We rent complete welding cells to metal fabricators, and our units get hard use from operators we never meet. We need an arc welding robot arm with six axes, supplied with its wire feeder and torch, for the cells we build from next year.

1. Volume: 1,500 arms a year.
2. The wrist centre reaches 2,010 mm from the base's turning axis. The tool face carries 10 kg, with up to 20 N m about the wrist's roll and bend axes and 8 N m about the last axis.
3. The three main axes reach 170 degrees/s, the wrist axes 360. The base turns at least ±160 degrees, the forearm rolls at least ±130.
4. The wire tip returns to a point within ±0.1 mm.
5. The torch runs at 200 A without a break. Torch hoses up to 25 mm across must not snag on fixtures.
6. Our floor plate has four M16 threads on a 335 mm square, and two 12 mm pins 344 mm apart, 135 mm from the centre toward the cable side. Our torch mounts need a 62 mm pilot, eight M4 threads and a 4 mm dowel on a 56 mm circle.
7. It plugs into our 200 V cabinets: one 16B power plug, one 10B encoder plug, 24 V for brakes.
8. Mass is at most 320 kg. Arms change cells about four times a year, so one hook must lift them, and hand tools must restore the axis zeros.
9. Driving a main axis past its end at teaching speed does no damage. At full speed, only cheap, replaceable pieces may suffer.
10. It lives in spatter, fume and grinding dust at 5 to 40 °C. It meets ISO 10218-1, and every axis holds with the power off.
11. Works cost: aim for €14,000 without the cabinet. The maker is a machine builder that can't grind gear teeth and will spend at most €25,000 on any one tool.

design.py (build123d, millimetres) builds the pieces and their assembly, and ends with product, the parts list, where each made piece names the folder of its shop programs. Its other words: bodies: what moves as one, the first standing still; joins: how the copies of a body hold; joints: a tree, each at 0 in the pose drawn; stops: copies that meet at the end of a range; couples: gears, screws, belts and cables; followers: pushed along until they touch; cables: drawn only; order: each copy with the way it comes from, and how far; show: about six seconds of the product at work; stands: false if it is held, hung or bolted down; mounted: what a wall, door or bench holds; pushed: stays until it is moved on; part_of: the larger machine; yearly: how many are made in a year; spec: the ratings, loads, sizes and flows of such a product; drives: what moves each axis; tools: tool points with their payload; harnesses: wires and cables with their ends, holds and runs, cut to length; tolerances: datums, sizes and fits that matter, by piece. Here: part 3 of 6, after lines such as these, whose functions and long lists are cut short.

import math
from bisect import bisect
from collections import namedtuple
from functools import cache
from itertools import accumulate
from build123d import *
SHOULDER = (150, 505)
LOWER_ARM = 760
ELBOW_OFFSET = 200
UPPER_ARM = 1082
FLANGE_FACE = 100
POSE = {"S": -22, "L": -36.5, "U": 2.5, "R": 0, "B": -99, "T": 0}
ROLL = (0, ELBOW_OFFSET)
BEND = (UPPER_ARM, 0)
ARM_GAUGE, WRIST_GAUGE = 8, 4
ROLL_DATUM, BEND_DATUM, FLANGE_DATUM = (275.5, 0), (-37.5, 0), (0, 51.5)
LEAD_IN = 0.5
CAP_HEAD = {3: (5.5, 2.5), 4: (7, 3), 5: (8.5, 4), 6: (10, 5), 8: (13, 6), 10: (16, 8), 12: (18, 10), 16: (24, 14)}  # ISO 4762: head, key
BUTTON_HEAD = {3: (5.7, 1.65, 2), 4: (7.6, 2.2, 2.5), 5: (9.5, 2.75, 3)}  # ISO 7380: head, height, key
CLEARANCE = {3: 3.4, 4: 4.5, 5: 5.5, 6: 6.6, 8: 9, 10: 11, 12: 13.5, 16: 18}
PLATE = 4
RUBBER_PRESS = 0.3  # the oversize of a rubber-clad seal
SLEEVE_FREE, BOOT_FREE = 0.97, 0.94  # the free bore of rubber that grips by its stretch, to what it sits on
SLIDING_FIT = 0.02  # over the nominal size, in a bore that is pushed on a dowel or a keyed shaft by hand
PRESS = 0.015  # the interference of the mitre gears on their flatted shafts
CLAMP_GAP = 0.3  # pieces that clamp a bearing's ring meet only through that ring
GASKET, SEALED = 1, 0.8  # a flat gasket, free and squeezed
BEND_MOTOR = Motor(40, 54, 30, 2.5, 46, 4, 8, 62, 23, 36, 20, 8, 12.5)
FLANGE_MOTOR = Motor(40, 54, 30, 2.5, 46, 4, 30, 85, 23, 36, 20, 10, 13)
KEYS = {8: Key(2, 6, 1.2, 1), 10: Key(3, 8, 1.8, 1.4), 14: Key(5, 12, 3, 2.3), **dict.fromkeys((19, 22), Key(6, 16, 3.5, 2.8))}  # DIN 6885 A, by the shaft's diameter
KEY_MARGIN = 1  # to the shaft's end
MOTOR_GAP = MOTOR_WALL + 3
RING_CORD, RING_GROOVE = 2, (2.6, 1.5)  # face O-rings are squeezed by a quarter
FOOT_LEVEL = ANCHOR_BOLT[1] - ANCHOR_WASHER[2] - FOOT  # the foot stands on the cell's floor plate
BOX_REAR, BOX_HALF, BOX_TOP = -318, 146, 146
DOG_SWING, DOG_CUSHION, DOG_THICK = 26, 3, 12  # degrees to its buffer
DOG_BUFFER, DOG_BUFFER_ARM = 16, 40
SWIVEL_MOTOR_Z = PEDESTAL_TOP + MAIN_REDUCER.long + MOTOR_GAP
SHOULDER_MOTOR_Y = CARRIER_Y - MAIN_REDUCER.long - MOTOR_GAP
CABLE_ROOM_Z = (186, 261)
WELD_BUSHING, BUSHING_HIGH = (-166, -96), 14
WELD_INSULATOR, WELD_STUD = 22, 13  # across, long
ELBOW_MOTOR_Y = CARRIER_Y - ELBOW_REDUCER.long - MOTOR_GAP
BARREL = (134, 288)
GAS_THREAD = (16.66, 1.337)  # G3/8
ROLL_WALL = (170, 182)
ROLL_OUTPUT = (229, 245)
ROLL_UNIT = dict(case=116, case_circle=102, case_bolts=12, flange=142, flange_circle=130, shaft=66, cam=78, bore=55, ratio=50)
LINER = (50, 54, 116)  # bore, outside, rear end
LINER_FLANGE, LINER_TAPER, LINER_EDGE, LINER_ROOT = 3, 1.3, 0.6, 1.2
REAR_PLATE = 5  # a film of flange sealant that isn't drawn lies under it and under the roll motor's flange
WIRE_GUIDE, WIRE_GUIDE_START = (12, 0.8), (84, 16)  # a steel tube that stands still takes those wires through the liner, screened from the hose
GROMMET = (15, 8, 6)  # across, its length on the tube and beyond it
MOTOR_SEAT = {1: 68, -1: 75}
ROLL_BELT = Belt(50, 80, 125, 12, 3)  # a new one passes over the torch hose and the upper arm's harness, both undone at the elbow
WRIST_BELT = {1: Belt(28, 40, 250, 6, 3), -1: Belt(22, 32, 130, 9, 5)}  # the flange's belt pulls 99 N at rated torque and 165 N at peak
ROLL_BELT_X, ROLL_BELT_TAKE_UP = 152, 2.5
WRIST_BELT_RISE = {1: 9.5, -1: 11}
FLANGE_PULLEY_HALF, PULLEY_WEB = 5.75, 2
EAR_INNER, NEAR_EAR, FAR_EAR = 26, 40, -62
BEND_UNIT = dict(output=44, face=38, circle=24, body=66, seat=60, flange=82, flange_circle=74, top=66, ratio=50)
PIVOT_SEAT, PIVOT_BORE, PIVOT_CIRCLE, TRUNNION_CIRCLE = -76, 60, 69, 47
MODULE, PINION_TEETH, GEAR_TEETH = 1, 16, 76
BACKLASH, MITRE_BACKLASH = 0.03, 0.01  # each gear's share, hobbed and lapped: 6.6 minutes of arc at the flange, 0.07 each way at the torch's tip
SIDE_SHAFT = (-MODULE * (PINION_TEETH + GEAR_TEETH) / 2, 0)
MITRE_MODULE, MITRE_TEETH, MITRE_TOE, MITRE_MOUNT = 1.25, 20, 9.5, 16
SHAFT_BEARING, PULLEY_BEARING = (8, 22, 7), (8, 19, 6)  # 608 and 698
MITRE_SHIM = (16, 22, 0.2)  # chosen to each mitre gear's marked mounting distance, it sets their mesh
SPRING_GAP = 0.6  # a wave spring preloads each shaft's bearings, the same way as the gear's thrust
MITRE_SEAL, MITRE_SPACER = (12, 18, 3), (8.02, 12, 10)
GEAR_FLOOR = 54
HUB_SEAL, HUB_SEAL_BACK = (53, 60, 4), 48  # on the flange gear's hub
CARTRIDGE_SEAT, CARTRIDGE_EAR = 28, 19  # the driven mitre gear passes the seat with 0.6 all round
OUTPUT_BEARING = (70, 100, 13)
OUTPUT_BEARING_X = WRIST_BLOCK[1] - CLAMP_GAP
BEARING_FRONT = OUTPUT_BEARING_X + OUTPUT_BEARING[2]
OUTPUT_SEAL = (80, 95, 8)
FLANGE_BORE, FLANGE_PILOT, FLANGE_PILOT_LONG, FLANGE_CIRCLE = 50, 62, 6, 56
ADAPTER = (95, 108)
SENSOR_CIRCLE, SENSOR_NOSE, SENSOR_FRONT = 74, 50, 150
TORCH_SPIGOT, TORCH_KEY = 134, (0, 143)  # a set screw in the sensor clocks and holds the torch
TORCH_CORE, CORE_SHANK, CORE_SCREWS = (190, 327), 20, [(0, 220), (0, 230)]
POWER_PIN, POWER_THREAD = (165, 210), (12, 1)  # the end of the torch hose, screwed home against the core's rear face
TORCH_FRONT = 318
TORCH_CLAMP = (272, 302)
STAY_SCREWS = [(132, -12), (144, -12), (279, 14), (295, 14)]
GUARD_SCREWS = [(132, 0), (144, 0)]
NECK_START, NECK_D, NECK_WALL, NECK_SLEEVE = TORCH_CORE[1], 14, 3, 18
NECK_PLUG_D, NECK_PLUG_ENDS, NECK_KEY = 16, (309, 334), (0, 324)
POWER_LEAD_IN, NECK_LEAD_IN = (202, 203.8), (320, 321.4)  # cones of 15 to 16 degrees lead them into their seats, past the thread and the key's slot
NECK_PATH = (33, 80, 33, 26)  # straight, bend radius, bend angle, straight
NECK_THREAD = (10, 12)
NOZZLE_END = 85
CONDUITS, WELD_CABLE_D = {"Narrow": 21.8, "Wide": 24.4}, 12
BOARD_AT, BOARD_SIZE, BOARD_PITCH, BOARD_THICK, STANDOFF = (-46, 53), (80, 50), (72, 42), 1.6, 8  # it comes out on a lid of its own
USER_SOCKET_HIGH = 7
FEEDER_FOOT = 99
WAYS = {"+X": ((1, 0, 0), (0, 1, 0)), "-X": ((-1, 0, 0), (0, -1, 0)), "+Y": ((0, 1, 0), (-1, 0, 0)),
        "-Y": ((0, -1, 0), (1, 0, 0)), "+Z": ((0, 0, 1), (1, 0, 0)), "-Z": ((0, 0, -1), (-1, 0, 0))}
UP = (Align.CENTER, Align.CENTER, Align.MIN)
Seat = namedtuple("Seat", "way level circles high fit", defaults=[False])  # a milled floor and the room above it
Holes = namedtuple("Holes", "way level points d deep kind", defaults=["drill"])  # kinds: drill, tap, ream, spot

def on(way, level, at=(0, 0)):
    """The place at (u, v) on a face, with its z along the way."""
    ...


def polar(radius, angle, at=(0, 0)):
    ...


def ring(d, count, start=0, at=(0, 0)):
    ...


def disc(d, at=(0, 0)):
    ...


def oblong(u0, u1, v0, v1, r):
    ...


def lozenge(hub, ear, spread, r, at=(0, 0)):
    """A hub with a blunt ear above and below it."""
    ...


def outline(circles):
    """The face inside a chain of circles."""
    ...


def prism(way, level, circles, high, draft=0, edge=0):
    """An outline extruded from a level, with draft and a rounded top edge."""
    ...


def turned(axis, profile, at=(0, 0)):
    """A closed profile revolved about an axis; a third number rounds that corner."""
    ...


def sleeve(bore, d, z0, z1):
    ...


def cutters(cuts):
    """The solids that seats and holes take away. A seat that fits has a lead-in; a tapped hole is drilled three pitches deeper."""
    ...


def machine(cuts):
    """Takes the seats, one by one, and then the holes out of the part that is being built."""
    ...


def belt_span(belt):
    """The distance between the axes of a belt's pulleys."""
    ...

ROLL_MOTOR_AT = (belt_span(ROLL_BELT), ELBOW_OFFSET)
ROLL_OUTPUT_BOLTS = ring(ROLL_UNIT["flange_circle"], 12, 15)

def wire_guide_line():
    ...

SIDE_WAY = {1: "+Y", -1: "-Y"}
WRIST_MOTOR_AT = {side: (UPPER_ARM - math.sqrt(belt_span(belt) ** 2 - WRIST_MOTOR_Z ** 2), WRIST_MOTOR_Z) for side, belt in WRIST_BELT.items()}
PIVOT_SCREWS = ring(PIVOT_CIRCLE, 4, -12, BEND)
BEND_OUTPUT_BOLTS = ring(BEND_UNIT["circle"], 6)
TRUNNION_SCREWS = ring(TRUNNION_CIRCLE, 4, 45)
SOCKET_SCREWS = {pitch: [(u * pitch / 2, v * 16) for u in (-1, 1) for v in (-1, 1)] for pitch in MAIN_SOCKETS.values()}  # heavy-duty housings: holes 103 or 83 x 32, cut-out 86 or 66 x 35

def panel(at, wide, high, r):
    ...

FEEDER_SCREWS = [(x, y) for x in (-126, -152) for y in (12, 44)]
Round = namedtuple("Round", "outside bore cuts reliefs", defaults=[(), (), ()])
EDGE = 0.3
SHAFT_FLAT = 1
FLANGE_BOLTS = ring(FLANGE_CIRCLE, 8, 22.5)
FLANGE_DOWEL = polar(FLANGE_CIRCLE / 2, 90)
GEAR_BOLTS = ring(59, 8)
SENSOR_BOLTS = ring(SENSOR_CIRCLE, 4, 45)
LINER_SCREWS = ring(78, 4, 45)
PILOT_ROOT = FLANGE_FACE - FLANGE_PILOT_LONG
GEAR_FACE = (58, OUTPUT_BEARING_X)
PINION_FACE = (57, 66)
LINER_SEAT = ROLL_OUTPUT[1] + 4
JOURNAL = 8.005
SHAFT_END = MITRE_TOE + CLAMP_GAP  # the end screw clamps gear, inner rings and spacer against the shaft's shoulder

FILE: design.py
SHIM_SEAT = MITRE_MOUNT + SHAFT_BEARING[2] + MITRE_SHIM[2]
MITRE_APEX = -SIDE_SHAFT[0]
PULLEY_BEARING_Z = MITRE_APEX + MITRE_MOUNT + SHAFT_BEARING[2] + MITRE_SPACER[2]  # inside the pulley, under the belt
TRUNNION_END = PULLEY_BEARING_Z + PULLEY_BEARING[2]
MITRE_SEAL_FLOOR = 72.5
MITRE_HEAD = (24, TRUNNION_END + 0.8, TRUNNION_END + 3.5)
MITRE_HEAD_SCREWS = ring(17, 4, 45)
FRONT_BEARING_Z = GEAR_FLOOR - SHAFT_BEARING[2]
GEAR_WEB = 67
CORE_THREAD = (24, 1.5)
NOZZLE_PITCH = 1
TOOL_FLANGE = Round([(67.96, GEAR_WEB + CLAMP_GAP, OUTPUT_BEARING_X + CLAMP_GAP), (OUTPUT_BEARING[0], OUTPUT_BEARING_X + CLAMP_GAP, BEARING_FRONT),
                     (OUTPUT_SEAL[0], BEARING_FRONT, PILOT_ROOT), (FLANGE_PILOT - 0.01, PILOT_ROOT, FLANGE_FACE)], [(FLANGE_BORE, GEAR_WEB + CLAMP_GAP, FLANGE_FACE)],
                    [Holes("+Z", FLANGE_FACE, FLANGE_BOLTS, 4, 8, "tap"), Holes("+Z", FLANGE_FACE, [FLANGE_DOWEL], 4, 6, "ream"), Holes("-Z", GEAR_WEB + CLAMP_GAP, GEAR_BOLTS, 3, 8, "tap")])
FLANGE_GEAR = Round([(HUB_SEAL[0], HUB_SEAL_BACK + 1, GEAR_FACE[0]), (MODULE * (GEAR_TEETH + 2), *GEAR_FACE)], [(FLANGE_BORE, HUB_SEAL_BACK + 1, GEAR_WEB), (68, GEAR_WEB, GEAR_FACE[1])],
                    [Holes("-Z", GEAR_FACE[0], GEAR_BOLTS, CLEARANCE[3], GEAR_WEB - GEAR_FACE[0])])
PINION_SHAFT = Round([(JOURNAL, SHAFT_END, GEAR_FLOOR), (12, GEAR_FLOOR, PINION_FACE[0]), (MODULE * (PINION_TEETH + 2), *PINION_FACE)], [],
                     [Seat("+X", 4 - SHAFT_FLAT, oblong(-12, 12, 2, MITRE_MOUNT, 5.5), 2), Holes("-Z", SHAFT_END, [(0, 0)], 3, 7, "tap")])
CARTRIDGE_FLANGE = lozenge(14.1, CARTRIDGE_EAR, 2, 4.2)
GEAR_CARTRIDGE = Round([(26.4, MITRE_MOUNT, 19), (CARTRIDGE_SEAT - 0.02, 19, GEAR_FLOOR - 3), (48, GEAR_FLOOR - 3, GEAR_FLOOR)],
                       [(SHAFT_BEARING[1], MITRE_MOUNT, SHIM_SEAT), (18, SHIM_SEAT, FRONT_BEARING_Z - SPRING_GAP), (SHAFT_BEARING[1], FRONT_BEARING_Z - SPRING_GAP, GEAR_FLOOR)],
                       [Holes("+Z", GEAR_FLOOR, ring(2 * CARTRIDGE_EAR, 2, 90), CLEARANCE[3], 3)])
TRUNNION = Round([(34.98, 60, -FAR_EAR), (57, -FAR_EAR, 65.5), (28.5, 65.5, 71), (25, 71, TRUNNION_END)],
                 [(24, 60, 61.5), (SHAFT_BEARING[1], 61.5, MITRE_APEX + SHIM_SEAT), (MITRE_SEAL[1], MITRE_APEX + SHIM_SEAT, MITRE_SEAL_FLOOR),
                  (14, MITRE_SEAL_FLOOR, PULLEY_BEARING_Z - SPRING_GAP), (PULLEY_BEARING[1], PULLEY_BEARING_Z - SPRING_GAP, TRUNNION_END)],
                 [Holes("+Z", 65.5, TRUNNION_SCREWS, CLEARANCE[4], 3.5)])
PIVOT_CAP = Round([(PIVOT_BORE - 0.02, 70, -PIVOT_SEAT), (78, -PIVOT_SEAT, 79.4)], [(37, 70, 78), (33.5, 78, 79.4)],
                  [Holes("+Z", 79.4, [(x - UPPER_ARM, z) for x, z in PIVOT_SCREWS], CLEARANCE[4], 3.4)])
MITRE_SHAFT = Round([(JOURNAL, MITRE_APEX + SHAFT_END, TRUNNION_END), (11, TRUNNION_END, MITRE_HEAD[1]), MITRE_HEAD], [],
                    [Seat("+X", 4 - SHAFT_FLAT, oblong(-12, 12, MITRE_APEX + 2, MITRE_APEX + MITRE_MOUNT, 5.5), 2), Holes("-Z", MITRE_APEX + SHAFT_END, [(0, 0)], 3, 7, "tap"),
                     Holes("+Z", MITRE_HEAD[2], MITRE_HEAD_SCREWS, 3, 3, "tap")])
TORCH_ADAPTER = Round([(104, *ADAPTER)], [(FLANGE_PILOT + 0.02, ADAPTER[0], FLANGE_FACE), (40, FLANGE_FACE, ADAPTER[1])],
                      [Holes("+Z", ADAPTER[1], FLANGE_BOLTS, 7.5, 4.5, "spot"), Holes("+Z", ADAPTER[1], FLANGE_BOLTS, CLEARANCE[4], 8),
                       Holes("+Z", ADAPTER[1], [FLANGE_DOWEL], 4.02, 8, "ream"), Holes("+Z", ADAPTER[1], SENSOR_BOLTS, 5, 13, "tap"),
                       Seat("+Y", FLANGE_DATUM[1] - 2.5, [(FLANGE_DATUM[0], z, WRIST_GAUGE / 2) for z in (ADAPTER[0] - 4, ADAPTER[1] + 4)], 3)])
TORCH_BODY = Round([(35.96, TORCH_SPIGOT, SENSOR_FRONT), (44, SENSOR_FRONT, 195), (44, 195, 262, 32), (32, 262, TORCH_FRONT)], [(29, TORCH_SPIGOT, TORCH_CORE[0]), (CORE_SHANK, TORCH_CORE[0], TORCH_FRONT)],
                   [Holes("-X", -20, CORE_SCREWS, 5, 11, "tap"), Holes("+Y", 18, [TORCH_KEY], 5, 4)])
TORCH_CORE_ROUND = Round([(CORE_SHANK - 0.1, TORCH_CORE[0], TORCH_FRONT), (CORE_THREAD[0], TORCH_FRONT, TORCH_CORE[1])],
                         [(POWER_THREAD[0], TORCH_CORE[0], 199), (11, 199, POWER_LEAD_IN[0]), (11, *POWER_LEAD_IN, 10), (10, POWER_LEAD_IN[1], POWER_PIN[1] + 1), (8, POWER_PIN[1] + 1, NECK_PLUG_ENDS[0] - 1),
                          (NECK_PLUG_D, NECK_PLUG_ENDS[0] - 1, NECK_LEAD_IN[0]), (NECK_PLUG_D, *NECK_LEAD_IN, 16.8), (16.8, NECK_LEAD_IN[1], TORCH_CORE[1])],
                         [Holes("-X", -CORE_SHANK / 2, CORE_SCREWS, 5, 2, "spot"), Seat("-X", -7, [(0, NECK_KEY[1] - 0.5, 1.5), (0, TORCH_CORE[1] + 3, 1.5)], 5)])
NECK_PLUG = Round([(NECK_PLUG_D - 0.02, NECK_PLUG_ENDS[0], NECK_START), (22, NECK_START, NECK_PLUG_ENDS[1])], [(6, NECK_PLUG_ENDS[0], NECK_START), (NECK_D + 0.1, NECK_START, NECK_PLUG_ENDS[1])],
                  [Holes("-X", -NECK_PLUG_D / 2, [NECK_KEY], 3, 3.5, "ream")], [(13.6, 311, 313)])  # the nut presses its collar on the core, and a pin clocks it
NUT_THREAD, NUT_FLATS, NUT_LEVELS = (30, 1), 27, (TORCH_FRONT + 0.5, 329, 337, 340)  # rear, start and end of the flats, front
NECK_NUT = Round([(NUT_THREAD[0], *NUT_LEVELS[::2]), (25, *NUT_LEVELS[2:])],
                 [(CORE_THREAD[0], *NUT_LEVELS[:2]), (22.5, NUT_LEVELS[1], NECK_PLUG_ENDS[1]), (NECK_SLEEVE + 0.5, NECK_PLUG_ENDS[1], NUT_LEVELS[3])],
                 [Seat(way, side * NUT_FLATS / 2, oblong(-20, 20, NUT_LEVELS[1], NUT_LEVELS[1] + 14, 5), 2) for way, side in (("+X", 1), ("-X", -1))])  # brass like core and plug: 3 kN at 15 N m, hot or cold
NUT_COVER = Round([(38, TORCH_FRONT, 336), (38, 336, 346, 27)], [(NUT_THREAD[0], TORCH_FRONT, 338), (NUT_THREAD[0] - NUT_THREAD[1], 338, 340.5), (NECK_SLEEVE + 0.5, 340.5, 346)])  # it insulates the live nut
TIP_HOLDER = Round([(10, -10, 0), (13.5, 0, 2), (12, 2, 40), (10, 40, 62)], [(5, -10, 52), (6, 52, 62)], [Holes("+X", 5, [(0, 49.5)], 2.5, 10)], [(7.8, -3, 0), (10.6, 2, 4)])
NOZZLE_INSULATOR = Round([(NECK_SLEEVE, 0, 3), (16, 3, 47)], [(13.7, 0, 2), (12, 2, 47)])  # with the neck's sleeve it encloses all live metal but the tip and the front of its holder
NOZZLE_RING = Round([(19, 3, 14)], [(16, 3, 14)])  # the nozzle locks against it; neither is live
GAS_NOZZLE = Round([(19, 14, 72), (19, 72, NOZZLE_END, 16)], [(16, 14, 50), (15, 50, 70), (13, 70, NOZZLE_END)])
CONTACT_TIP = Round([(6, 54, 62), (8, 62, 76), (8, 76, 82, 5)], [(2.5, 54, 70), (1.4, 70, 82)], [], [(4.6, 60, 62)])


def contour(steps, outward):
    """The (radius, z) line along steps, with standing edges chamfered, in a bore only at ends more than 10 across. outward: 1 outside, -1 in a bore."""
    line = []
    for index, (d, z0, z1, *taper) in enumerate(steps):
        r0, r1 = d / 2, (taper or [d])[0] / 2
        stands_before = not line or outward * (r0 - line[-1][0]) > EDGE
        stands_after = index == len(steps) - 1 or outward * (r1 - steps[index + 1][0] / 2) > EDGE
        line += [(r0 - outward * EDGE, z0), (r0, z0 + EDGE)] if stands_before and (outward > 0 or not line and d > 10) else [(r0, z0)]
        line += [(r1, z1 - EDGE), (r1 - outward * EDGE, z1)] if stands_after and not taper and (outward > 0 or index == len(steps) - 1 and d > 10) else [(r1, z1)]
    return list(dict.fromkeys(line))


def round_piece(piece):
    bore = contour(piece.bore, -1) or [(0, piece.outside[0][1]), (0, piece.outside[-1][2])]
    with BuildPart() as part:
        add(turned("Z", contour(piece.outside, 1) + bore[::-1]))
        for d, z0, z1 in piece.reliefs:
            add(sleeve(d, 2 * d, z0, z1), mode=Mode.SUBTRACT)
        machine(piece.cuts)
    return part.part

def flank(module, teeth, backlash):
    """An involute flank from root to tip, as (radius, half the tooth's angle in degrees)."""
    pitch, pressure = module * teeth / 2, math.radians(20)
    base, root, tip = pitch * math.cos(pressure), pitch - 1.25 * module, pitch + module
    half = (math.pi * module / 2 - backlash) / (2 * pitch) + math.tan(pressure) - pressure
    radii = [max(base, root) + (tip - max(base, root)) * k / 4 for k in range(5)]
    rolls = [(r, math.acos(min(base / r, 1))) for r in [root] * (root < base) + radii]
    return [(r, math.degrees(half - math.tan(roll) + roll)) for r, roll in rolls]


def tooth_gaps(teeth, start):
    """The gaps of a spur gear; the first lies at the angle start."""
    side = [polar(r, 180 / teeth - half) for r, half in flank(MODULE, teeth, BACKLASH)]
    other = [(x, -y) for x, y in side]
    with BuildSketch() as gap:
        with BuildLine():
            Spline(side[-5:])
            Spline(other[-5:])
            Polyline(*side[:-4][::-1], *other[:-4])
            Polyline(side[-1], (side[-1][0] + 1, 0), other[-1])
        make_face()
    with BuildSketch() as gaps:
        with PolarLocations(0, teeth, start):
            add(gap.sketch)
    return gaps.sketch


def make_flange_gear():
    with BuildPart() as gear:
        add(round_piece(FLANGE_GEAR))
        extrude(tooth_gaps(GEAR_TEETH, 180 / GEAR_TEETH).moved(Pos(0, 0, GEAR_FACE[0])), GEAR_FACE[1] - GEAR_FACE[0], dir=(0, 0, 1), mode=Mode.SUBTRACT)
    return gear.part


def make_pinion_shaft():
    with BuildPart() as shaft:
        add(round_piece(PINION_SHAFT))
        extrude(tooth_gaps(PINION_TEETH, 0).moved(Pos(0, 0, PINION_FACE[0])), PINION_FACE[1] - PINION_FACE[0], dir=(0, 0, 1), mode=Mode.SUBTRACT)
    return shaft.part


def make_tool_flange():
    return round_piece(TOOL_FLANGE)


def make_gear_cartridge():
    with BuildPart() as cartridge:
        add(round_piece(GEAR_CARTRIDGE))
        add(prism("+Z", 0, CARTRIDGE_FLANGE, GEAR_FLOOR + 1), mode=Mode.INTERSECT)
    return cartridge.part


def make_trunnion():
    return round_piece(TRUNNION)


def make_pivot_cap():
    return round_piece(PIVOT_CAP)


def make_mitre_shaft():
    return round_piece(MITRE_SHAFT)


def make_bore_liner():
    (bore, outside, rear), front = LINER, LINER_SEAT + LINER_FLANGE
    with BuildPart() as liner:
        add(turned("Z", [(bore / 2 - LINER_TAPER, rear, LINER_EDGE), (outside / 2 - LINER_TAPER, rear, LINER_EDGE), (outside / 2, LINER_SEAT, LINER_ROOT), (44, LINER_SEAT), (44, front), (bore / 2, front, 3)]))
        machine([Holes("+Z", front, LINER_SCREWS, CLEARANCE[3], LINER_FLANGE)])
    return liner.part


def make_torch_adapter():
    return round_piece(TORCH_ADAPTER)


def make_torch_body():
    return round_piece(TORCH_BODY)


def make_neck_nut():
    return round_piece(NECK_NUT)


def make_nut_cover():
    return round_piece(NUT_COVER)


def make_tip_holder():
    return round_piece(TIP_HOLDER)


def make_nozzle_insulator():
    return round_piece(NOZZLE_INSULATOR)


def make_nozzle_ring():
    return round_piece(NOZZLE_RING)


def make_neck_plug():
    return round_piece(NECK_PLUG)


def make_gas_nozzle():
    return round_piece(GAS_NOZZLE)


def make_contact_tip():
    return round_piece(CONTACT_TIP)


def make_torch_core():
    return round_piece(TORCH_CORE_ROUND)


NECK_END = (Pos(NECK_START + NECK_PATH[0], 0, -NECK_PATH[1]) * Rot(0, NECK_PATH[2], 0) * Pos(NECK_PATH[3], 0, NECK_PATH[1])) * on("+X", 0)


def swan_neck(start, bore, d):
    first, radius, angle, _ = NECK_PATH
    with BuildPart() as tube:
        with BuildLine(Plane.XZ) as path:
            Line((start, 0), (NECK_START + first, 0))
            bend = JernArc((NECK_START + first, 0), (1, 0), radius, -angle)
            Line(bend @ 1, NECK_END.position)
        with BuildSketch(Plane.YZ.offset(start)):
            Circle(d / 2)
            Circle(bore / 2, mode=Mode.SUBTRACT)
        sweep(path=path.wire())
    return tube.part


def make_torch_neck():
    with BuildPart() as neck:
        add(swan_neck(NECK_START, NECK_D - 2 * NECK_WALL, NECK_D))
        with Locations(NECK_END):
            Hole(NECK_THREAD[0] / 2, NECK_THREAD[1])
    return neck.part


def make_neck_sleeve():
    return swan_neck(NECK_PLUG_ENDS[1], NECK_D * SLEEVE_FREE, NECK_SLEEVE)


POWER_PIN_ROUND = Round([(16, POWER_PIN[0], TORCH_CORE[0]), (POWER_THREAD[0], TORCH_CORE[0], 197.5), (9.95, 197.5, POWER_PIN[1])], [(5.5, *POWER_PIN)], [], [(7.6, 206, 208)])


def make_power_pin():
    with BuildPart() as pin:
        add(round_piece(POWER_PIN_ROUND))
        with Locations((0, 0, TORCH_CORE[0] - 7)):
            add(make_nut(POWER_THREAD[0], 17, 7))
    return pin.part


TORCH_CLAMP_OUTLINE = oblong(-SENSOR_NOSE / 2, SENSOR_NOSE / 2, -28, 22, 4)
TORCH_CLAMP_SLIT = 2
PINCH_SCREW = (-21, sum(TORCH_CLAMP) / 2)
TORCH_CLAMP_CUTS = [
    Seat("+Z", TORCH_CLAMP[0] - 0.5, disc(32), TORCH_CLAMP[1] - TORCH_CLAMP[0] + 0.5, True),
    *(Holes(way, side * SENSOR_NOSE / 2, [(z, x) for x, z in STAY_SCREWS[2:]], 4, 8.5, "tap") for way, side in (("+X", 1), ("-X", -1))),
    Holes("+X", SENSOR_NOSE / 2, [PINCH_SCREW], 9.5, 14, "spot"),
    Holes("+X", SENSOR_NOSE / 2 - 14, [PINCH_SCREW], CLEARANCE[5], 10, "spot"),
    Holes("+X", -TORCH_CLAMP_SLIT / 2, [PINCH_SCREW], 5, 10, "tap"),
]


def make_torch_clamp():
    with BuildPart() as clamp:
        add(prism("+Z", TORCH_CLAMP[0], TORCH_CLAMP_OUTLINE, TORCH_CLAMP[1] - TORCH_CLAMP[0]))
        with Locations((0, *PINCH_SCREW)):
            Box(TORCH_CLAMP_SLIT, 20, 40, mode=Mode.SUBTRACT)
        machine(TORCH_CLAMP_CUTS)
    return clamp.part


# Bought units. Servo motors stand with their flange face on z = 0 and the shaft along +z.

def flatted(d, z0, z1):
    """A shaft end or bore with a driving flat toward +x."""
    with BuildPart() as part:
        with BuildSketch(Plane.XY.offset(z0)):
            Circle(d / 2)
            with Locations((d - (SHAFT_FLAT if d < 12 else 1.5 * SHAFT_FLAT), 0)):
                Rectangle(d, d, mode=Mode.SUBTRACT)
        extrude(amount=z1 - z0)
    return part.part


def shaft_screw(motor):
    return [Holes("+Z", motor.shaft_long, [(0, 0)], *{8: (3, 7), 10: (4, 9), 14: (4, 9)}.get(motor.shaft, (6, 12)), "tap")]


def flange_holes(motor):
    # The smallest frame is ordered with its flange holes tapped; the others are bolted through
    points = ring(motor.circle, 4, 45)
    return [Holes("+Z", 0, points, motor.bolt, 6, "tap") if motor.side == 40 else Holes("+Z", 0, points, CLEARANCE[motor.bolt], motor.flange)]


def motor_sockets(motor):
    """The mouths of the power and encoder sockets."""
    out = {40: 2, 60: 8}.get(motor.side, 16)
    return (motor.side / 2 + out, 0, 14 - motor.stator), (motor.encoder_d / 2 + out, 0, -motor.stator - motor.brake - motor.encoder / 2)


@cache
def make_motor_stator(motor):
    with BuildPart() as stator:
        with BuildSketch():
            Rectangle(motor.side, motor.side)
            Circle(motor.corner / 2, mode=Mode.INTERSECT)
        extrude(amount=-motor.flange)
        with BuildSketch(Plane.XY.offset(-motor.flange)):
            Rectangle(motor.side, motor.side)
            across = motor.circle - CAP_HEAD[motor.bolt][0] - 2 if motor.side > 40 else 47
            Rectangle(across, across, rotation=45, mode=Mode.INTERSECT)
        extrude(amount=motor.flange - motor.stator)
        Cylinder(motor.pilot / 2 - 0.01, motor.pilot_high, align=UP)
        add(prism("-X", motor_sockets(motor)[0][0], disc(min(23, motor.side / 4), (0, motor_sockets(motor)[0][2])), 17 if motor.side > 40 else 3))
        add(sleeve(0, 0.55 * motor.side, 6 - motor.stator, -motor.flange - 4), mode=Mode.SUBTRACT)
        Hole(motor.shaft / 2 + 0.03)
        machine(flange_holes(motor))
    return stator.part


def key_seat(shaft, tip):
    """The floor of the keyway, toward +x, in a shaft that ends at z = tip."""
    return on("+X", shaft / 2 - KEYS[shaft].in_shaft, (0, tip - KEY_MARGIN - KEYS[shaft].long / 2))


def keyed_bore(shaft, mouth, floor):
    """A hub's bore for a keyed shaft, with its lead-in and its keyway."""
    with BuildPart() as bore:
        add(cutters([Seat("-Z", floor, disc(shaft + SLIDING_FIT), floor - mouth, True)]))
        with Locations((0, 0, mouth)):
            Box(shaft / 2 + KEYS[shaft].in_hub, KEYS[shaft].side, floor - mouth, align=(Align.MIN, Align.CENTER, Align.MIN))
    return bore.part


@cache
def make_key(shaft):
    side, length, *_ = KEYS[shaft]
    with BuildPart() as key:
        with BuildSketch():
            SlotOverall(length, side, rotation=90)
        extrude(amount=side)
    return key.part


@cache
def make_motor_rotor(motor):
    """Shaft, magnets, brake disc and code disc."""
    back = -motor.stator - motor.brake
    with BuildPart() as rotor:
        add(sleeve(0, motor.shaft, back - 6, motor.shaft_long))
        add(key_seat(motor.shaft, motor.shaft_long) * make_key(motor.shaft), mode=Mode.SUBTRACT)
        add(sleeve(0, 0.55 * motor.side - 1, 6.2 - motor.stator, -motor.flange - 4.2))
        add(sleeve(0, 0.55 * motor.side, -motor.stator - 5, -motor.stator - 0.5))
        add(sleeve(0, 0.6 * motor.encoder_d, back - 6, back - 4))
        machine(shaft_screw(motor))
    return rotor.part


@cache
def make_motor_brake(motor):
    with BuildPart() as brake:
        add(sleeve(motor.shaft + 2, motor.side * (0.78 if motor.side > 60 else 0.95), -motor.stator - motor.brake, -motor.stator))
        fillet(brake.edges().group_by(Axis.Z)[0].sort_by(SortBy.RADIUS)[-1], motor.side / 50)
        add(sleeve(0, 0.55 * motor.side + 2, -motor.stator - 5.5, -motor.stator), mode=Mode.SUBTRACT)
    return brake.part


@cache
def make_motor_encoder(motor):
    back, (mouth, _, level) = -motor.stator - motor.brake, motor_sockets(motor)[1]
    with BuildPart() as encoder:
        add(prism("-Z", back, disc(motor.encoder_d), motor.encoder, edge=3))
        add(prism("-X", mouth, disc(min(14, motor.side / 5), (0, level)), 18))
        add(prism("-Z", back, disc(motor.encoder_d - 6), motor.encoder - 6), mode=Mode.SUBTRACT)
    return encoder.part


# Cycloidal reducers: the motor's end lies on z = 0. Their teeth, discs and needle bearings are left out

def carrier_holes(unit):
    return [Holes("+Z", unit.long, ring(unit.carrier_circle, unit.bolts, 15), unit.carrier_bolt, 20, "tap")]


def raceway(unit, play):
    """The two angular races, with the pin ring between them."""
    r = unit.carrier_d / 2 + play
    return [(r, 0.42 * unit.long), (r - 4, 0.42 * unit.long + 4), (r - 4, 0.7 * unit.long), (r, 0.7 * unit.long + 4)]


@cache
def make_reducer_case(unit):
    r, bore, top = unit.body_d / 2 - 0.01, unit.carrier_d / 2 + 0.04, unit.spigot + unit.flange
    with BuildPart() as case:
        add(turned("Z", [(bore, 0), (r - 1, 0), (r, 1), (r, 8), (r - 1.6, 8), (r - 1.6, 10.7), (r, 10.7), (r, unit.spigot), (unit.flange_d / 2, unit.spigot),
                         (unit.flange_d / 2, top), (r, top), (r, unit.long - 5), (bore, unit.long - 5), *raceway(unit, 0.04)[::-1]]))
        machine([Holes("+Z", top, ring(unit.case_circle, unit.bolts, 15), CLEARANCE[unit.case_bolt], unit.flange)])
    return case.part


@cache
def make_reducer_carrier(unit):
    r = unit.carrier_d / 2 - 0.01
    with BuildPart() as carrier:
        add(turned("Z", [(r - 4, 1), (r, 1), *raceway(unit, -0.01), (r, unit.long - LEAD_IN), (r - LEAD_IN, unit.long), (14, unit.long), (14, 27), (r - 4, 27)]))
        with PolarLocations((unit.pinion + unit.planet) / 2 + 0.2, 3):
            add([sleeve(0, unit.planet, 14, 24), sleeve(0, unit.pinion, 12, 28)])  # planet gears on their crankshafts
        machine(carrier_holes(unit))
    return carrier.part


@cache
def make_input_gear(unit, motor):
    with BuildPart() as gear:
        add(sleeve(CLEARANCE[6], motor.shaft + 14, -9, 13))
        add(sleeve(CLEARANCE[6], unit.pinion, 13, 26))
        add([keyed_bore(motor.shaft, -9, motor.shaft_long - MOTOR_GAP), sleeve(0, 10.6, 20, 26)], mode=Mode.SUBTRACT)
    return gear.part


@cache
def make_o_ring(bore, cord=RING_CORD):
    with BuildPart() as seal:
        Torus((bore + cord) / 2, cord / 2)
    return seal.part


# Strain wave units, each with its own crossed roller bearing. They have about the sizes of their class, and their teeth are left out

ROLL_CASE_HOLES = [Holes("-Z", ROLL_WALL[1], ring(ROLL_UNIT["case_circle"], ROLL_UNIT["case_bolts"], 15), 5, 10, "tap")]
ROLL_OUTPUT_HOLES = [Holes("+Z", ROLL_OUTPUT[1], ROLL_OUTPUT_BOLTS, CLEARANCE[6], 16), Holes("+Z", LINER_SEAT, LINER_SCREWS, 3, 7, "tap")]
ROLL_PULLEY_SCREWS = ring((ROLL_UNIT["shaft"] + ROLL_UNIT["bore"]) / 2, 4, 45)
ROLL_INPUT_HOLES = [Holes("-Z", ROLL_BELT_X + 4, ROLL_PULLEY_SCREWS, 3, 6, "tap")]
BEND_OUTPUT_HOLES = [Holes("-Z", BEND_UNIT["face"], BEND_OUTPUT_BOLTS, 5, 8.5, "tap")]
BEND_SHAFT_END = MOTOR_SEAT[1] + BEND_MOTOR.shaft_long
BEND_INPUT_HOLES = [Holes("+Z", BEND_SHAFT_END, [(0, 0)], 3, 7, "tap")]


def make_roll_circular_spline():
    bore, r, rear, front = ROLL_UNIT["shaft"] / 2 + 0.03, ROLL_UNIT["case"] / 2 - 0.01, ROLL_WALL[1], ROLL_OUTPUT[0] - 0.5
    with BuildPart() as case:
        add(turned("Z", [(bore, rear), (r, rear), (r, front), (52, front), (52, 222), (55, 219), (52, 216), (52, 196), (bore, 196)]))
        machine(ROLL_CASE_HOLES)
    return case.part


def make_roll_flexspline():
    bore, r, pilot, (rear, face) = LINER[1] / 2 + 0.1, ROLL_UNIT["flange"] / 2, ROLL_UNIT["case"] / 2 - 0.01, ROLL_OUTPUT
    with BuildPart() as output:
        add(turned("Z", [(bore, rear), (ROLL_UNIT["cam"] / 2 + 0.1, rear), (ROLL_UNIT["cam"] / 2 + 0.1, 197), (51.96, 197), (51.96, 216), (54.96, 219), (51.96, 222), (51.96, rear), (r, rear), (r, face),
                         (pilot, face), (pilot, LINER_SEAT), (bore + 2 * LEAD_IN, LINER_SEAT), (bore, LINER_SEAT - 2 * LEAD_IN)]))
        machine(ROLL_OUTPUT_HOLES)
    return output.part


def make_roll_wave_generator():
    with BuildPart() as shaft:
        add(sleeve(0, ROLL_UNIT["shaft"], ROLL_INPUT_HOLES[0].level, 210))
        add(sleeve(0, ROLL_UNIT["cam"], 196.2, 210))
        add(sleeve(0, ROLL_UNIT["bore"] + 5, 210, ROLL_OUTPUT[0] - 0.2))
        add(sleeve(0, ROLL_UNIT["bore"], 0, ROLL_OUTPUT[0]), mode=Mode.SUBTRACT)
        machine(ROLL_INPUT_HOLES)
    return shaft.part


def make_bend_circular_spline():
    bore, r, seat, top = BEND_UNIT["output"] / 2 + 0.03, BEND_UNIT["body"] / 2 - 0.01, BEND_UNIT["seat"], BEND_UNIT["top"]
    with BuildPart() as case:
        add(turned("Z", [(bore, 43), (r, 43), (r, seat), (BEND_UNIT["flange"] / 2, seat), (BEND_UNIT["flange"] / 2, top), (6.03, top), (6.03, 61), (28, 61), (28, 47), (bore, 47)]))
        machine([Holes("+Z", top, ring(BEND_UNIT["flange_circle"], 8, 22.5), CLEARANCE[4], top - seat)])
    return case.part


def make_bend_flexspline():
    r, face = BEND_UNIT["output"] / 2 - 0.01, BEND_UNIT["face"]
    with BuildPart() as output:
        add(turned("Z", [(0, face), (r, face), (r, 47.05), (27.96, 47.05), (27.96, 60.95), (25, 60.95), (25, 51), (0, 51)]))
        machine(BEND_OUTPUT_HOLES)
    return output.part


def make_bend_wave_generator():
    with BuildPart() as shaft:
        add(sleeve(0, 49.8, 54, 60.8))
        add(sleeve(0, 12, 51.2, BEND_SHAFT_END - 9))
        add(sleeve(0, BEND_MOTOR.shaft, BEND_SHAFT_END - 9, BEND_SHAFT_END))
        add(key_seat(BEND_MOTOR.shaft, BEND_SHAFT_END) * make_key(BEND_MOTOR.shaft), mode=Mode.SUBTRACT)
        machine(BEND_INPUT_HOLES)
    return shaft.part


# Belts, pulleys and mitre gears. A belt's middle plane is z = 0, with its driven pulley at the origin.

def pitch_radius(teeth, pitch):
    return teeth * pitch / (2 * math.pi)


def belt_run(belt, toward):
    """Half the wrap on the motor's pulley, the straight length, where the first tooth lies, and how far the motor's pulley is turned."""
    small, large, span = pitch_radius(belt.small, belt.pitch), pitch_radius(belt.large, belt.pitch), belt_span(belt)
    wrap = math.degrees(math.acos((large - small) / span))
    straight, first = span * math.sin(math.radians(wrap)), -math.radians(toward + wrap) * large % belt.pitch
    arrives = large * math.radians(360 - 2 * wrap) + straight
    return wrap, straight, first, toward - wrap + math.degrees((first - arrives) % belt.pitch / small)


Tooth = namedtuple("Tooth", "back land deep root tip groove")  # from the pitch line: to the belt's back, land and tips; half widths; the radius of a pulley's groove
BELT_TOOTH = {3: Tooth(0.8, 0.37, 1.5, 1, 0.45, 1.1), 5: Tooth(1.2, 0.56, 2.4, 1.6, 0.75, 1.85)}


def make_belt(belt, toward):
    (wrap, straight, first, _), tooth = belt_run(belt, toward), BELT_TOOTH[belt.pitch]
    wheels = [((0, 0), pitch_radius(belt.large, belt.pitch), toward + wrap, 360 - 2 * wrap), (polar(belt_span(belt), toward), pitch_radius(belt.small, belt.pitch), toward - wrap, 2 * wrap)]
    corners = ((-tooth.root, tooth.land), (-tooth.tip, tooth.deep), (tooth.tip, tooth.deep), (tooth.root, tooth.land))

    def inside(along, depth):
        along %= belt.teeth * belt.pitch
        for centre, r, start, sweep_angle in wheels:
            arc = r * math.radians(sweep_angle)
            if along <= arc + straight + 1e-3:
                angle = start + math.degrees(min(along, arc) / r)
                return polar(max(along - arc, 0), angle + 90, polar(r - depth, angle, centre))
            along -= arc + straight
        return inside(0, depth)

    with BuildPart() as band:
        with BuildSketch():
            add(outline([(*centre, r + tooth.back) for centre, r, _, _ in wheels]))
            Polygon(*(inside(first + k * belt.pitch + u, depth) for k in range(belt.teeth) for u, depth in corners), align=None, mode=Mode.SUBTRACT)
        extrude(amount=belt.wide / 2, both=True)
    return band.part


def flanged_drum(teeth, pitch, half):
    r = pitch_radius(teeth, pitch) - BELT_TOOTH[pitch].land - 0.01
    with BuildPart() as drum:
        with BuildSketch():
            Circle(r)
            with PolarLocations(r - 0.2, teeth):
                Circle(BELT_TOOTH[pitch].groove, mode=Mode.SUBTRACT)
        extrude(amount=half - 1, both=True)
        add([sleeve(0, 2 * r + 4, z, z + 1) for z in (-half, half - 1)])
    return drum.part


@cache
def make_pulley(teeth, pitch, half, shaft, floor, web, screw):
    """A pulley with a keyway in its bore; the web on the bore's floor takes the screw in the shaft's end."""
    with BuildPart() as pulley:
        add([flanged_drum(teeth, pitch, half), sleeve(0, 1.6 * shaft, -half - 1, -half)])
        Hole(CLEARANCE[screw] / 2)
        add([keyed_bore(shaft, -half - 1, floor), sleeve(0, 2.5 * screw, floor + web, half + 1)], mode=Mode.SUBTRACT)
    return pulley.part


def make_roll_input_pulley():
    with BuildPart() as pulley:
        add(flanged_drum(ROLL_BELT.large, ROLL_BELT.pitch, 8))
        Hole(ROLL_UNIT["bore"] / 2 - 0.5)
        machine([Seat("+Z", 4, disc(ROLL_UNIT["shaft"] + 0.02), 4, True), Holes("+Z", 4, ROLL_PULLEY_SCREWS, CLEARANCE[3], 12), Seat("-Z", -4, disc(ROLL_UNIT["shaft"] + 1), 4)])
    return pulley.part


def make_flange_motor_pulley():
    return make_pulley(WRIST_BELT[-1].small, WRIST_BELT[-1].pitch, FLANGE_PULLEY_HALF, FLANGE_MOTOR.shaft, FLANGE_MOTOR.shaft_long - WRIST_BELT_RISE[-1], PULLEY_WEB, 4)


def make_flange_input_pulley():
    """A cup that reaches back over the trunnion, centred and bolted on the mitre shaft's head."""
    floor = MITRE_HEAD[2] - MOTOR_SEAT[-1] - WRIST_BELT_RISE[-1]
    with BuildPart() as pulley:
        add(flanged_drum(WRIST_BELT[-1].large, WRIST_BELT[-1].pitch, FLANGE_PULLEY_HALF))
        machine([Seat("-Z", 0, disc(28), FLANGE_PULLEY_HALF), Seat("-Z", floor, disc(MITRE_HEAD[0] + 0.02), floor, True), Seat("+Z", floor + PULLEY_WEB, disc(26), 3),
                 Holes("+Z", floor + PULLEY_WEB, MITRE_HEAD_SCREWS, CLEARANCE[3], PULLEY_WEB)])
    return pulley.part


@cache
def make_mitre_gear():
    """The apex of its pitch cone is the origin."""
    pitch, toe, lean = MITRE_MODULE * MITRE_TEETH / 2, 0.72, math.sqrt(0.5)
    side = [polar(r, half, (-pitch / lean, 0)) for r, half in flank(MITRE_MODULE, MITRE_TEETH / lean, MITRE_BACKLASH)]
    side[0] = (side[0][0] - 0.3, side[0][1])
    heel = [Vector(pitch + up * lean, across, pitch - up * lean) for up, across in side + [(up, -across) for up, across in side[::-1]]]
    root = (pitch - 1.25 * MITRE_MODULE * lean, pitch + 1.25 * MITRE_MODULE * lean)
    tooth = Solid.make_loft([Wire.make_polygon([corner * size for corner in heel]) for size in (1, toe)], ruled=True)
    with BuildPart() as gear:
        add(turned("Z", [(0, MITRE_TOE), (0.7 * root[0], MITRE_TOE), (1.02 * root[0], 1.02 * root[1]), (10, MITRE_MOUNT - 0.5), (6, MITRE_MOUNT - 0.5), (6, MITRE_MOUNT), (0, MITRE_MOUNT)]))
        with PolarLocations(0, MITRE_TEETH):
            add(tooth)
        add(flatted(JOURNAL - PRESS, 0, MITRE_MOUNT), mode=Mode.SUBTRACT)
    return gear.part


# Bearings, seals and fasteners

@cache
def make_ring(bore, d, wide):
    with BuildPart() as part:
        Cylinder(d / 2, wide, align=UP)
        Hole(bore / 2)
    return part.part


@cache
def make_bearing_ring(bearing, outer):
    """One ring of a bearing (bore, outside, width)."""
    bore, d, wide = bearing
    race = bore / 2 + 0.16 * (d - bore) - 0.8
    rim, root, rise = (d / 2, race + 0.03, 1.3) if outer else (bore / 2, race, 0.8)
    with BuildPart() as part:
        add(turned("Z", [(rim, 0), (rim, wide), (root + rise, wide), (root + rise, wide / 2 + rise), (root, wide / 2), (root + rise, wide / 2 - rise), (root + rise, 0)]))
    return part.part


def make_flange_seal():
    bore, r, wide = OUTPUT_SEAL[0] / 2, (OUTPUT_SEAL[1] + RUBBER_PRESS) / 2, OUTPUT_SEAL[2]
    with BuildPart() as seal:
        add(turned("Z", [(r, 0), (r, wide), (bore + 1, wide), (bore - 0.15, 2), (bore + 1.5, 1.5), (bore + 2.5, wide - 2), (r - 2, wide - 2), (r - 2, 0)]))
    return seal.part


@cache
def make_slim_seal(bore, d, wide):
    """A lip seal without a spring; the grease is on the side of z = 0."""
    lip, r = bore / 2, (d + RUBBER_PRESS) / 2
    with BuildPart() as seal:
        add(turned("Z", [(r, 0), (r, wide), (lip + 0.6, wide), (lip - 0.15, 0.8), (lip + 0.6, 0.5), (lip + 1.3, wide - 1), (r - 1.2, wide - 1), (r - 1.2, 0)]))
    return seal.part


def make_v_ring():
    """It turns with the liner; its lip runs on the face at z = 0."""
    r = LINER[1] / 2 - LINER_TAPER
    with BuildPart() as seal:
        add(turned("Z", [(r * SLEEVE_FREE, -9), (r + 5, -9), (r + 5, -4), (r + 1.5, -3.8), (r + 5.5, -0.5), (r + 5, 0.2), (r * SLEEVE_FREE, -4)]))
    return seal.part


@cache
def make_wave_spring(bearing):
    with BuildPart() as spring:
        add(sleeve(bearing[1] - 3.6, bearing[1] - 0.3, -SPRING_GAP - 0.1, 0.1))
    return spring.part


def make_sealing_cap():
    with BuildPart() as cap:
        Cylinder((35 + RUBBER_PRESS) / 2, 4, align=UP)
        Cylinder(15.5, 2.5, align=UP, mode=Mode.SUBTRACT)
    return cap.part


@cache
def make_screw(standard, d, length):
    with BuildPart() as screw:
        add(sleeve(0, d, -length, 0))
        if standard == "ISO4762":
            (head, key), high = CAP_HEAD[d], d
            Cylinder(head / 2, high, align=UP)
        elif standard == "ISO7380":
            head, high, key = BUTTON_HEAD[d]
            add(turned("Z", [(0, 0), (head / 2, 0), (head / 2, 0.15 * high), (0.4 * head, 0.65 * high), (0.22 * head, high), (0, high)]))
        else:
            high, key = 0, d / 2
        with BuildSketch(Plane.XY.offset(high)):
            RegularPolygon(key / 2, 6, major_radius=False)
        extrude(amount=-0.55 * (high or d), mode=Mode.SUBTRACT)
    return screw.part


def make_shoulder_screw():
    with BuildPart() as screw:
        add([sleeve(0, 10, -16, 0), sleeve(0, 12, 0, 16), sleeve(0, 18, 16, 25)])
        with BuildSketch(Plane.XY.offset(25)):
            RegularPolygon(3, 6, major_radius=False)
        extrude(amount=-5, mode=Mode.SUBTRACT)
    return screw.part


@cache
def make_dowel(d, length, over=0.01):
    """A pin to m6, or with the oversize of its grooves' ridges."""
    with BuildPart() as dowel:
        Cylinder((d + over) / 2, length, align=UP)
        chamfer(dowel.edges().filter_by(GeomType.CIRCLE), 0.4)
    return dowel.part


def make_diamond_pin(d, length, shank):
    """Above its shank only two lands are left, on y, so that it takes up the scatter of its distance from the round pin, along x."""
    with BuildPart() as pin:
        add(make_dowel(d, length))
        with BuildSketch(Plane.XY.offset(shank)):
            Circle(d)
            Polygon((0.4 * d, 0), (0, 0.7 * d), (-0.4 * d, 0), (0, -0.7 * d), mode=Mode.SUBTRACT)
        extrude(amount=length - shank, mode=Mode.SUBTRACT)
    return pin.part


def diamond_place(level, dowels):
    """The place of the second of two pins that stand along X, with its x on the line between them."""
    (y0, z0), (y1, z1) = dowels
    return on("+X", level, dowels[1]) * Rot(0, 0, math.degrees(math.atan2(z1 - z0, y1 - y0)))


@cache
def make_dog_buffer():
    with BuildPart() as buffer:
        add(prism("+Z", 0, disc(DOG_BUFFER + RUBBER_PRESS), DOG_THICK, edge=1))
    return buffer.part


# Sockets and glands stand on z = 0 with their thread below it

@cache
def make_fitting(thread, thread_long, flats, d, high, bore, mouth=0):
    with BuildPart() as fitting:
        with BuildSketch():
            RegularPolygon(flats / 2, 6, major_radius=False)
        extrude(amount=5)
        add([sleeve(0, thread, -thread_long, 0), prism("+Z", 0, disc(d), high, edge=1)])
        if bore:
            Hole(bore / 2)
        if mouth:
            add(sleeve(0, mouth, 6, high), mode=Mode.SUBTRACT)
    return fitting.part


def make_conduit_gland(size):
    return make_fitting(25, 8, 29, 30, 24, 20, CONDUITS[size])


def make_cable_gland():
    return make_fitting(20, 7, 24, 22, 18, 7.5)


def make_power_gland():
    return make_fitting(32, 8, 36, 34, 18, 11.6)


def make_roll_gland():
    return make_fitting(25, 7, 29, 27, 18, 12)


def make_user_socket():
    return make_fitting(20, 10, 24, 22, USER_SOCKET_HIGH, 0)


def make_gas_port():
    return make_fitting(GAS_THREAD[0], 12, 19, 16, 18, 6, 8)


def make_drain_fitting():
    return make_fitting(GAS_THREAD[0], 12, 19, 16, 16, 7, 10)


@cache
def make_guide_grommet():
    d, seated, beyond = GROMMET
    with BuildPart() as grommet:
        add([sleeve(WIRE_GUIDE[0] * SLEEVE_FREE, d, -seated, 0), sleeve(8.5, d, 0, beyond)])
    return grommet.part


def make_datum_plug():
    with BuildPart() as plug:
        add([sleeve(0, WRIST_GAUGE + RUBBER_PRESS, -7, 0), prism("+Z", 0, disc(7), 1.5, edge=1)])
    return plug.part


def make_drain_plug():
    with BuildPart() as plug:
        add([sleeve(0, 10.05, 6, 16), prism("+Z", 16, disc(14), 10, edge=2)])
    return plug.part


@cache
def make_nut(thread, flats, high):
    with BuildPart() as nut:
        with BuildSketch():
            RegularPolygon(flats / 2, 6, major_radius=False)
            Circle(thread / 2, mode=Mode.SUBTRACT)
        extrude(amount=high)
    return nut.part


def make_weld_socket():
    with BuildPart() as socket:
        add(make_fitting(25, 10, 32, 30, 20, 0, 13))
        add([sleeve(0, 20, -22, -10), sleeve(0, 8, -36, -22)])
    return socket.part

def make_weld_bushing():
    with BuildPart() as bushing:
        add([make_fitting(20, 16, 24, WELD_INSULATOR, BUSHING_HIGH, 0), sleeve(0, 8, -30, BUSHING_HIGH + WELD_STUD)])
    return bushing.part


@cache
def make_terminal_boot():
    """It grips the insulator under the lug's face, z = 0, and covers stud, nut and lug; the cable leaves along x."""
    with BuildPart() as boot:
        add([prism("+Z", -7.5, disc(WELD_INSULATOR + 4), WELD_STUD + 10, edge=4), prism("+X", 0, disc(19, (0, 3)), 36)])
        add([prism("+Z", -7.5, disc(WELD_INSULATOR * BOOT_FREE), WELD_STUD + 8, edge=2), prism("+X", 0, disc(15, (0, 3)), 36)], mode=Mode.SUBTRACT)
    return boot.part


def make_main_socket(pitch):
    with BuildPart() as socket:
        add(prism("+Z", 0, panel((0, 0), pitch + 10, 43, 4), 4))
        add(prism("+Z", 4, panel((0, 0), pitch - 10, 43, 4), 24))
        add([prism("+Z", 10, panel((side * (pitch / 2 - 20), 0), 24, 57, 3), 14) for side in (-1, 1)])  # the room that its two levers take
        add(prism("-Z", 0, panel((0, 0), pitch - 19, 34, 2), 12))
        add(prism("+Z", 12, panel((0, 0), pitch - 17, 36, 2), 16), mode=Mode.SUBTRACT)
        machine([Holes("+Z", 4, SOCKET_SCREWS[pitch], CLEARANCE[4], 4)])
    return socket.part


STANDOFF_HOLE = [Holes("+Z", STANDOFF, [(0, 0)], 3, 5, "tap")]


@cache
def make_standoff():
    with BuildPart() as post:
        with BuildSketch():
            RegularPolygon(2.75, 6, major_radius=False)
        extrude(amount=STANDOFF)
        add(sleeve(0, 3, -PLATE, 0))
        machine(STANDOFF_HOLE)
    return post.part


def make_earth_stud():
    with BuildPart() as earth:
        add([make_nut(6, 10, 8), sleeve(0, 6, -PLATE - 14, 18)])
    return earth.part


def make_cable_eye():
    with BuildPart() as eye:
        add([sleeve(0, 8, -13, 0), sleeve(0, 20, 0, 6)])
        with Locations(Plane.XZ.shift_origin((0, 0, 19))):
            Torus(14, 4)
    return eye.part


# Wire feeder, in the elbow housing's frame

FEEDER_DRIVE_SCREWS = [(-102, -8), (-52, -8), (-52, 35)]
FEEDER_HOLES = [Holes("-Z", FEEDER_FOOT, FEEDER_SCREWS, 6, 10, "tap"), Holes("+Z", 156, FEEDER_DRIVE_SCREWS, 5, 11, "tap")]
FEEDER_STUD = (-70, 52, 176)
FEEDER_OUTLET, SWIVEL_LONG, SWIVEL_THREAD = 0, 40, (16, 1.5)


def make_feeder_frame():
    with BuildPart() as frame:
        add(prism("+Z", FEEDER_FOOT, oblong(-162, -110, 2, 54, 6), 15, edge=2))
        add(prism("+Y", -18, oblong(-140, -40, FEEDER_FOOT + 9, 156, 6), 62, edge=3))
        add([prism("+Y", 44, disc(30, (x, 134)), 8, edge=2) for x in (-112, -70)])
        machine(FEEDER_HOLES)
    return frame.part


def make_feeder_drive():
    with BuildPart() as drive:
        add(prism("+Y", -18, oblong(-112, -24, 156, 218, 8), 62, edge=4))
        add(prism("-Y", -18, disc(66, (-84, 162)), 92, edge=6))
        add(prism("+X", -132, disc(14, ROLL), 24))
        add(prism("+X", -28, disc(32, ROLL), FEEDER_OUTLET + 28, edge=2))
        add(turned("Z", [(0, 214), (3, 214), (3, 228), (8, 232), (8, 258, 3), (0, 258)], (-98, 28)))
        add([prism("-Y", FEEDER_STUD[1], disc(WELD_INSULATOR, FEEDER_STUD[::2]), 10), prism("+Y", FEEDER_STUD[1], disc(8, FEEDER_STUD[::2]), WELD_STUD)])
        add(prism("-X", FEEDER_OUTLET, disc(SWIVEL_THREAD[0], ROLL), 15), mode=Mode.SUBTRACT)
        machine([Holes("+Z", 218, FEEDER_DRIVE_SCREWS, 10, 40, "spot"), Holes("+Z", 178, FEEDER_DRIVE_SCREWS, CLEARANCE[5], 22)])
    return drive.part


def make_hose_swivel():
    """It lets the torch hose turn with axes R and T, untwisted."""
    return make_fitting(SWIVEL_THREAD[0], 12, 30, 29, SWIVEL_LONG, 5.5)


SENSOR_HOLES = [Holes("+Y", SENSOR_NOSE / 2, [TORCH_KEY], 5, 7.5, "tap"), Holes("+Z", ADAPTER[1] + 6, SENSOR_BOLTS, CLEARANCE[5], 6), Holes("-Y", -SENSOR_NOSE / 2, [(y, x) for x, y in GUARD_SCREWS], 4, 7.5, "tap"),
                *(Holes(way, side * SENSOR_NOSE / 2, [(z, x) for x, z in STAY_SCREWS[:2]], 4, 7.5, "tap") for way, side in (("+X", 1), ("-X", -1)))]


def make_collision_sensor():
    face = ADAPTER[1]
    with BuildPart() as sensor:
        add(turned("Z", [(0, face - 3), (19.98, face - 3), (19.98, face), (43, face), (43, face + 6, 1), (31, face + 6), (31, face + 16, 3), (0, face + 16)]))
        with BuildSketch(Plane.XY.offset(face + 16)):
            Rectangle(SENSOR_NOSE, SENSOR_NOSE)
            Circle(31, mode=Mode.INTERSECT)
        extrude(amount=SENSOR_FRONT - face - 16)
        add(sleeve(0, 36, 0, SENSOR_FRONT), mode=Mode.SUBTRACT)
        machine(SENSOR_HOLES)
    return sensor.part


# Frames of the links

BASE = Pos(0, 0, FOOT_LEVEL) * Rot(0, 0, 180)
HEAD = BASE * Rot(0, 0, POSE["S"])
LOWER = HEAD * Pos(SHOULDER[0], 0, SHOULDER[1]) * Rot(0, POSE["L"], 0)
CASING = LOWER * Pos(0, 0, LOWER_ARM) * Rot(0, -POSE["U"], 0)
UPPER = CASING * Pos(0, 0, ELBOW_OFFSET) * Rot(POSE["R"], 0, 0)
WRIST = UPPER * Pos(UPPER_ARM, 0, 0) * Rot(0, -POSE["B"], 0)
TOOL = WRIST * Rot(POSE["T"], 0, 0)


def point(frame, x=0, y=0, z=0):
    return [round(v, 3) for v in (frame * Pos(x, y, z)).position]


def heading(frame, x=0, y=0, z=0):
    return [round(v, 6) for v in ((frame * Pos(x, y, z)).position - frame.position).normalized()]


def facing(frame, way):
    return heading(frame, *WAYS[way][0])


# Places of the drives

S_MOTOR = HEAD * on("-Z", SWIVEL_MOTOR_Z) * Rot(0, 0, -90)
L_MOTOR = HEAD * on("+Y", SHOULDER_MOTOR_Y, SHOULDER)
U_MOTOR = CASING * on("+Y", ELBOW_MOTOR_Y) * Rot(0, 0, 90)
R_MOTOR = CASING * on("+X", BARREL[0] - REAR_PLATE, ROLL_MOTOR_AT)
MOTOR_PLATE = {side: UPPER * on(way, side * MOTOR_SEAT[side], WRIST_MOTOR_AT[side]) for side, way in SIDE_WAY.items()}
B_MOTOR = MOTOR_PLATE[1]
T_MOTOR = MOTOR_PLATE[-1] * Rot(0, 0, 180)
S_CASE, L_CASE, U_CASE = (motor * Pos(0, 0, MOTOR_GAP) for motor in (S_MOTOR, L_MOTOR, U_MOTOR))
BELT_TOWARD = {side: math.degrees(math.atan2(z, side * (UPPER_ARM - x))) for side, (x, z) in WRIST_MOTOR_AT.items()}
R_BELT = CASING * on("+X", ROLL_BELT_X, ROLL)
B_BELT, T_BELT = (UPPER * on(way, side * (MOTOR_SEAT[side] + WRIST_BELT_RISE[side]), BEND) for side, way in SIDE_WAY.items())
R_ROTOR = R_MOTOR * Rot(0, 0, belt_run(ROLL_BELT, 0)[3])
B_ROTOR, T_ROTOR = (MOTOR_PLATE[side] * Rot(0, 0, belt_run(WRIST_BELT[side], BELT_TOWARD[side])[3]) for side in SIDE_WAY)
ROLL_AXIS = CASING * on("+X", 0, ROLL)
BEND_AXIS = UPPER * on("+Y", 0, BEND)
PIVOT_AXIS = UPPER * on("-Y", 0, BEND)
MITRE_AXIS = PIVOT_AXIS * Rot(0, 0, POSE["B"] + 180 / MITRE_TEETH)
PINION_AXIS = WRIST * on("+X", 0, SIDE_SHAFT)
MITRE_GEARS = [MITRE_AXIS * Pos(0, 0, MITRE_APEX), PINION_AXIS]
SHAFT_BEARINGS = [*(place * Pos(0, 0, MITRE_MOUNT) for place in MITRE_GEARS), PINION_AXIS * Pos(0, 0, FRONT_BEARING_Z)]
BEHIND_BEARINGS = [place * Pos(0, 0, SHAFT_BEARING[2]) for place in SHAFT_BEARINGS[:2]]
PINION_SPACER = (*MITRE_SPACER[:2], FRONT_BEARING_Z - MITRE_MOUNT - SHAFT_BEARING[2])
MITRE_WASHER = (3.2, 9, 0.8)
TOOL_AXIS = TOOL * on("+X", 0)
TORCH_TIP = TOOL * NECK_END
PANEL_BACK = BOX_REAR - SEALED
PANEL = PANEL_BACK - PLATE
LID_BACK = PANEL - SEALED
COVER_UNDER = CABLE_ROOM_Z[1] + 2 * SEALED
COVER_TOP = COVER_UNDER + PLATE
SQUEEZED = Pos(0, 0, (SEALED - GASKET) / 2)
SIDE_LID = CASING * Pos(0, SEALED, 0)
GUIDE = CASING * Pos(0, *ROLL)
GUIDE_MOUTHS = [GUIDE * Pos(wire_guide_line() @ part) * on(way, 0) for part, way in ((0, "-X"), (1, "+X"))]
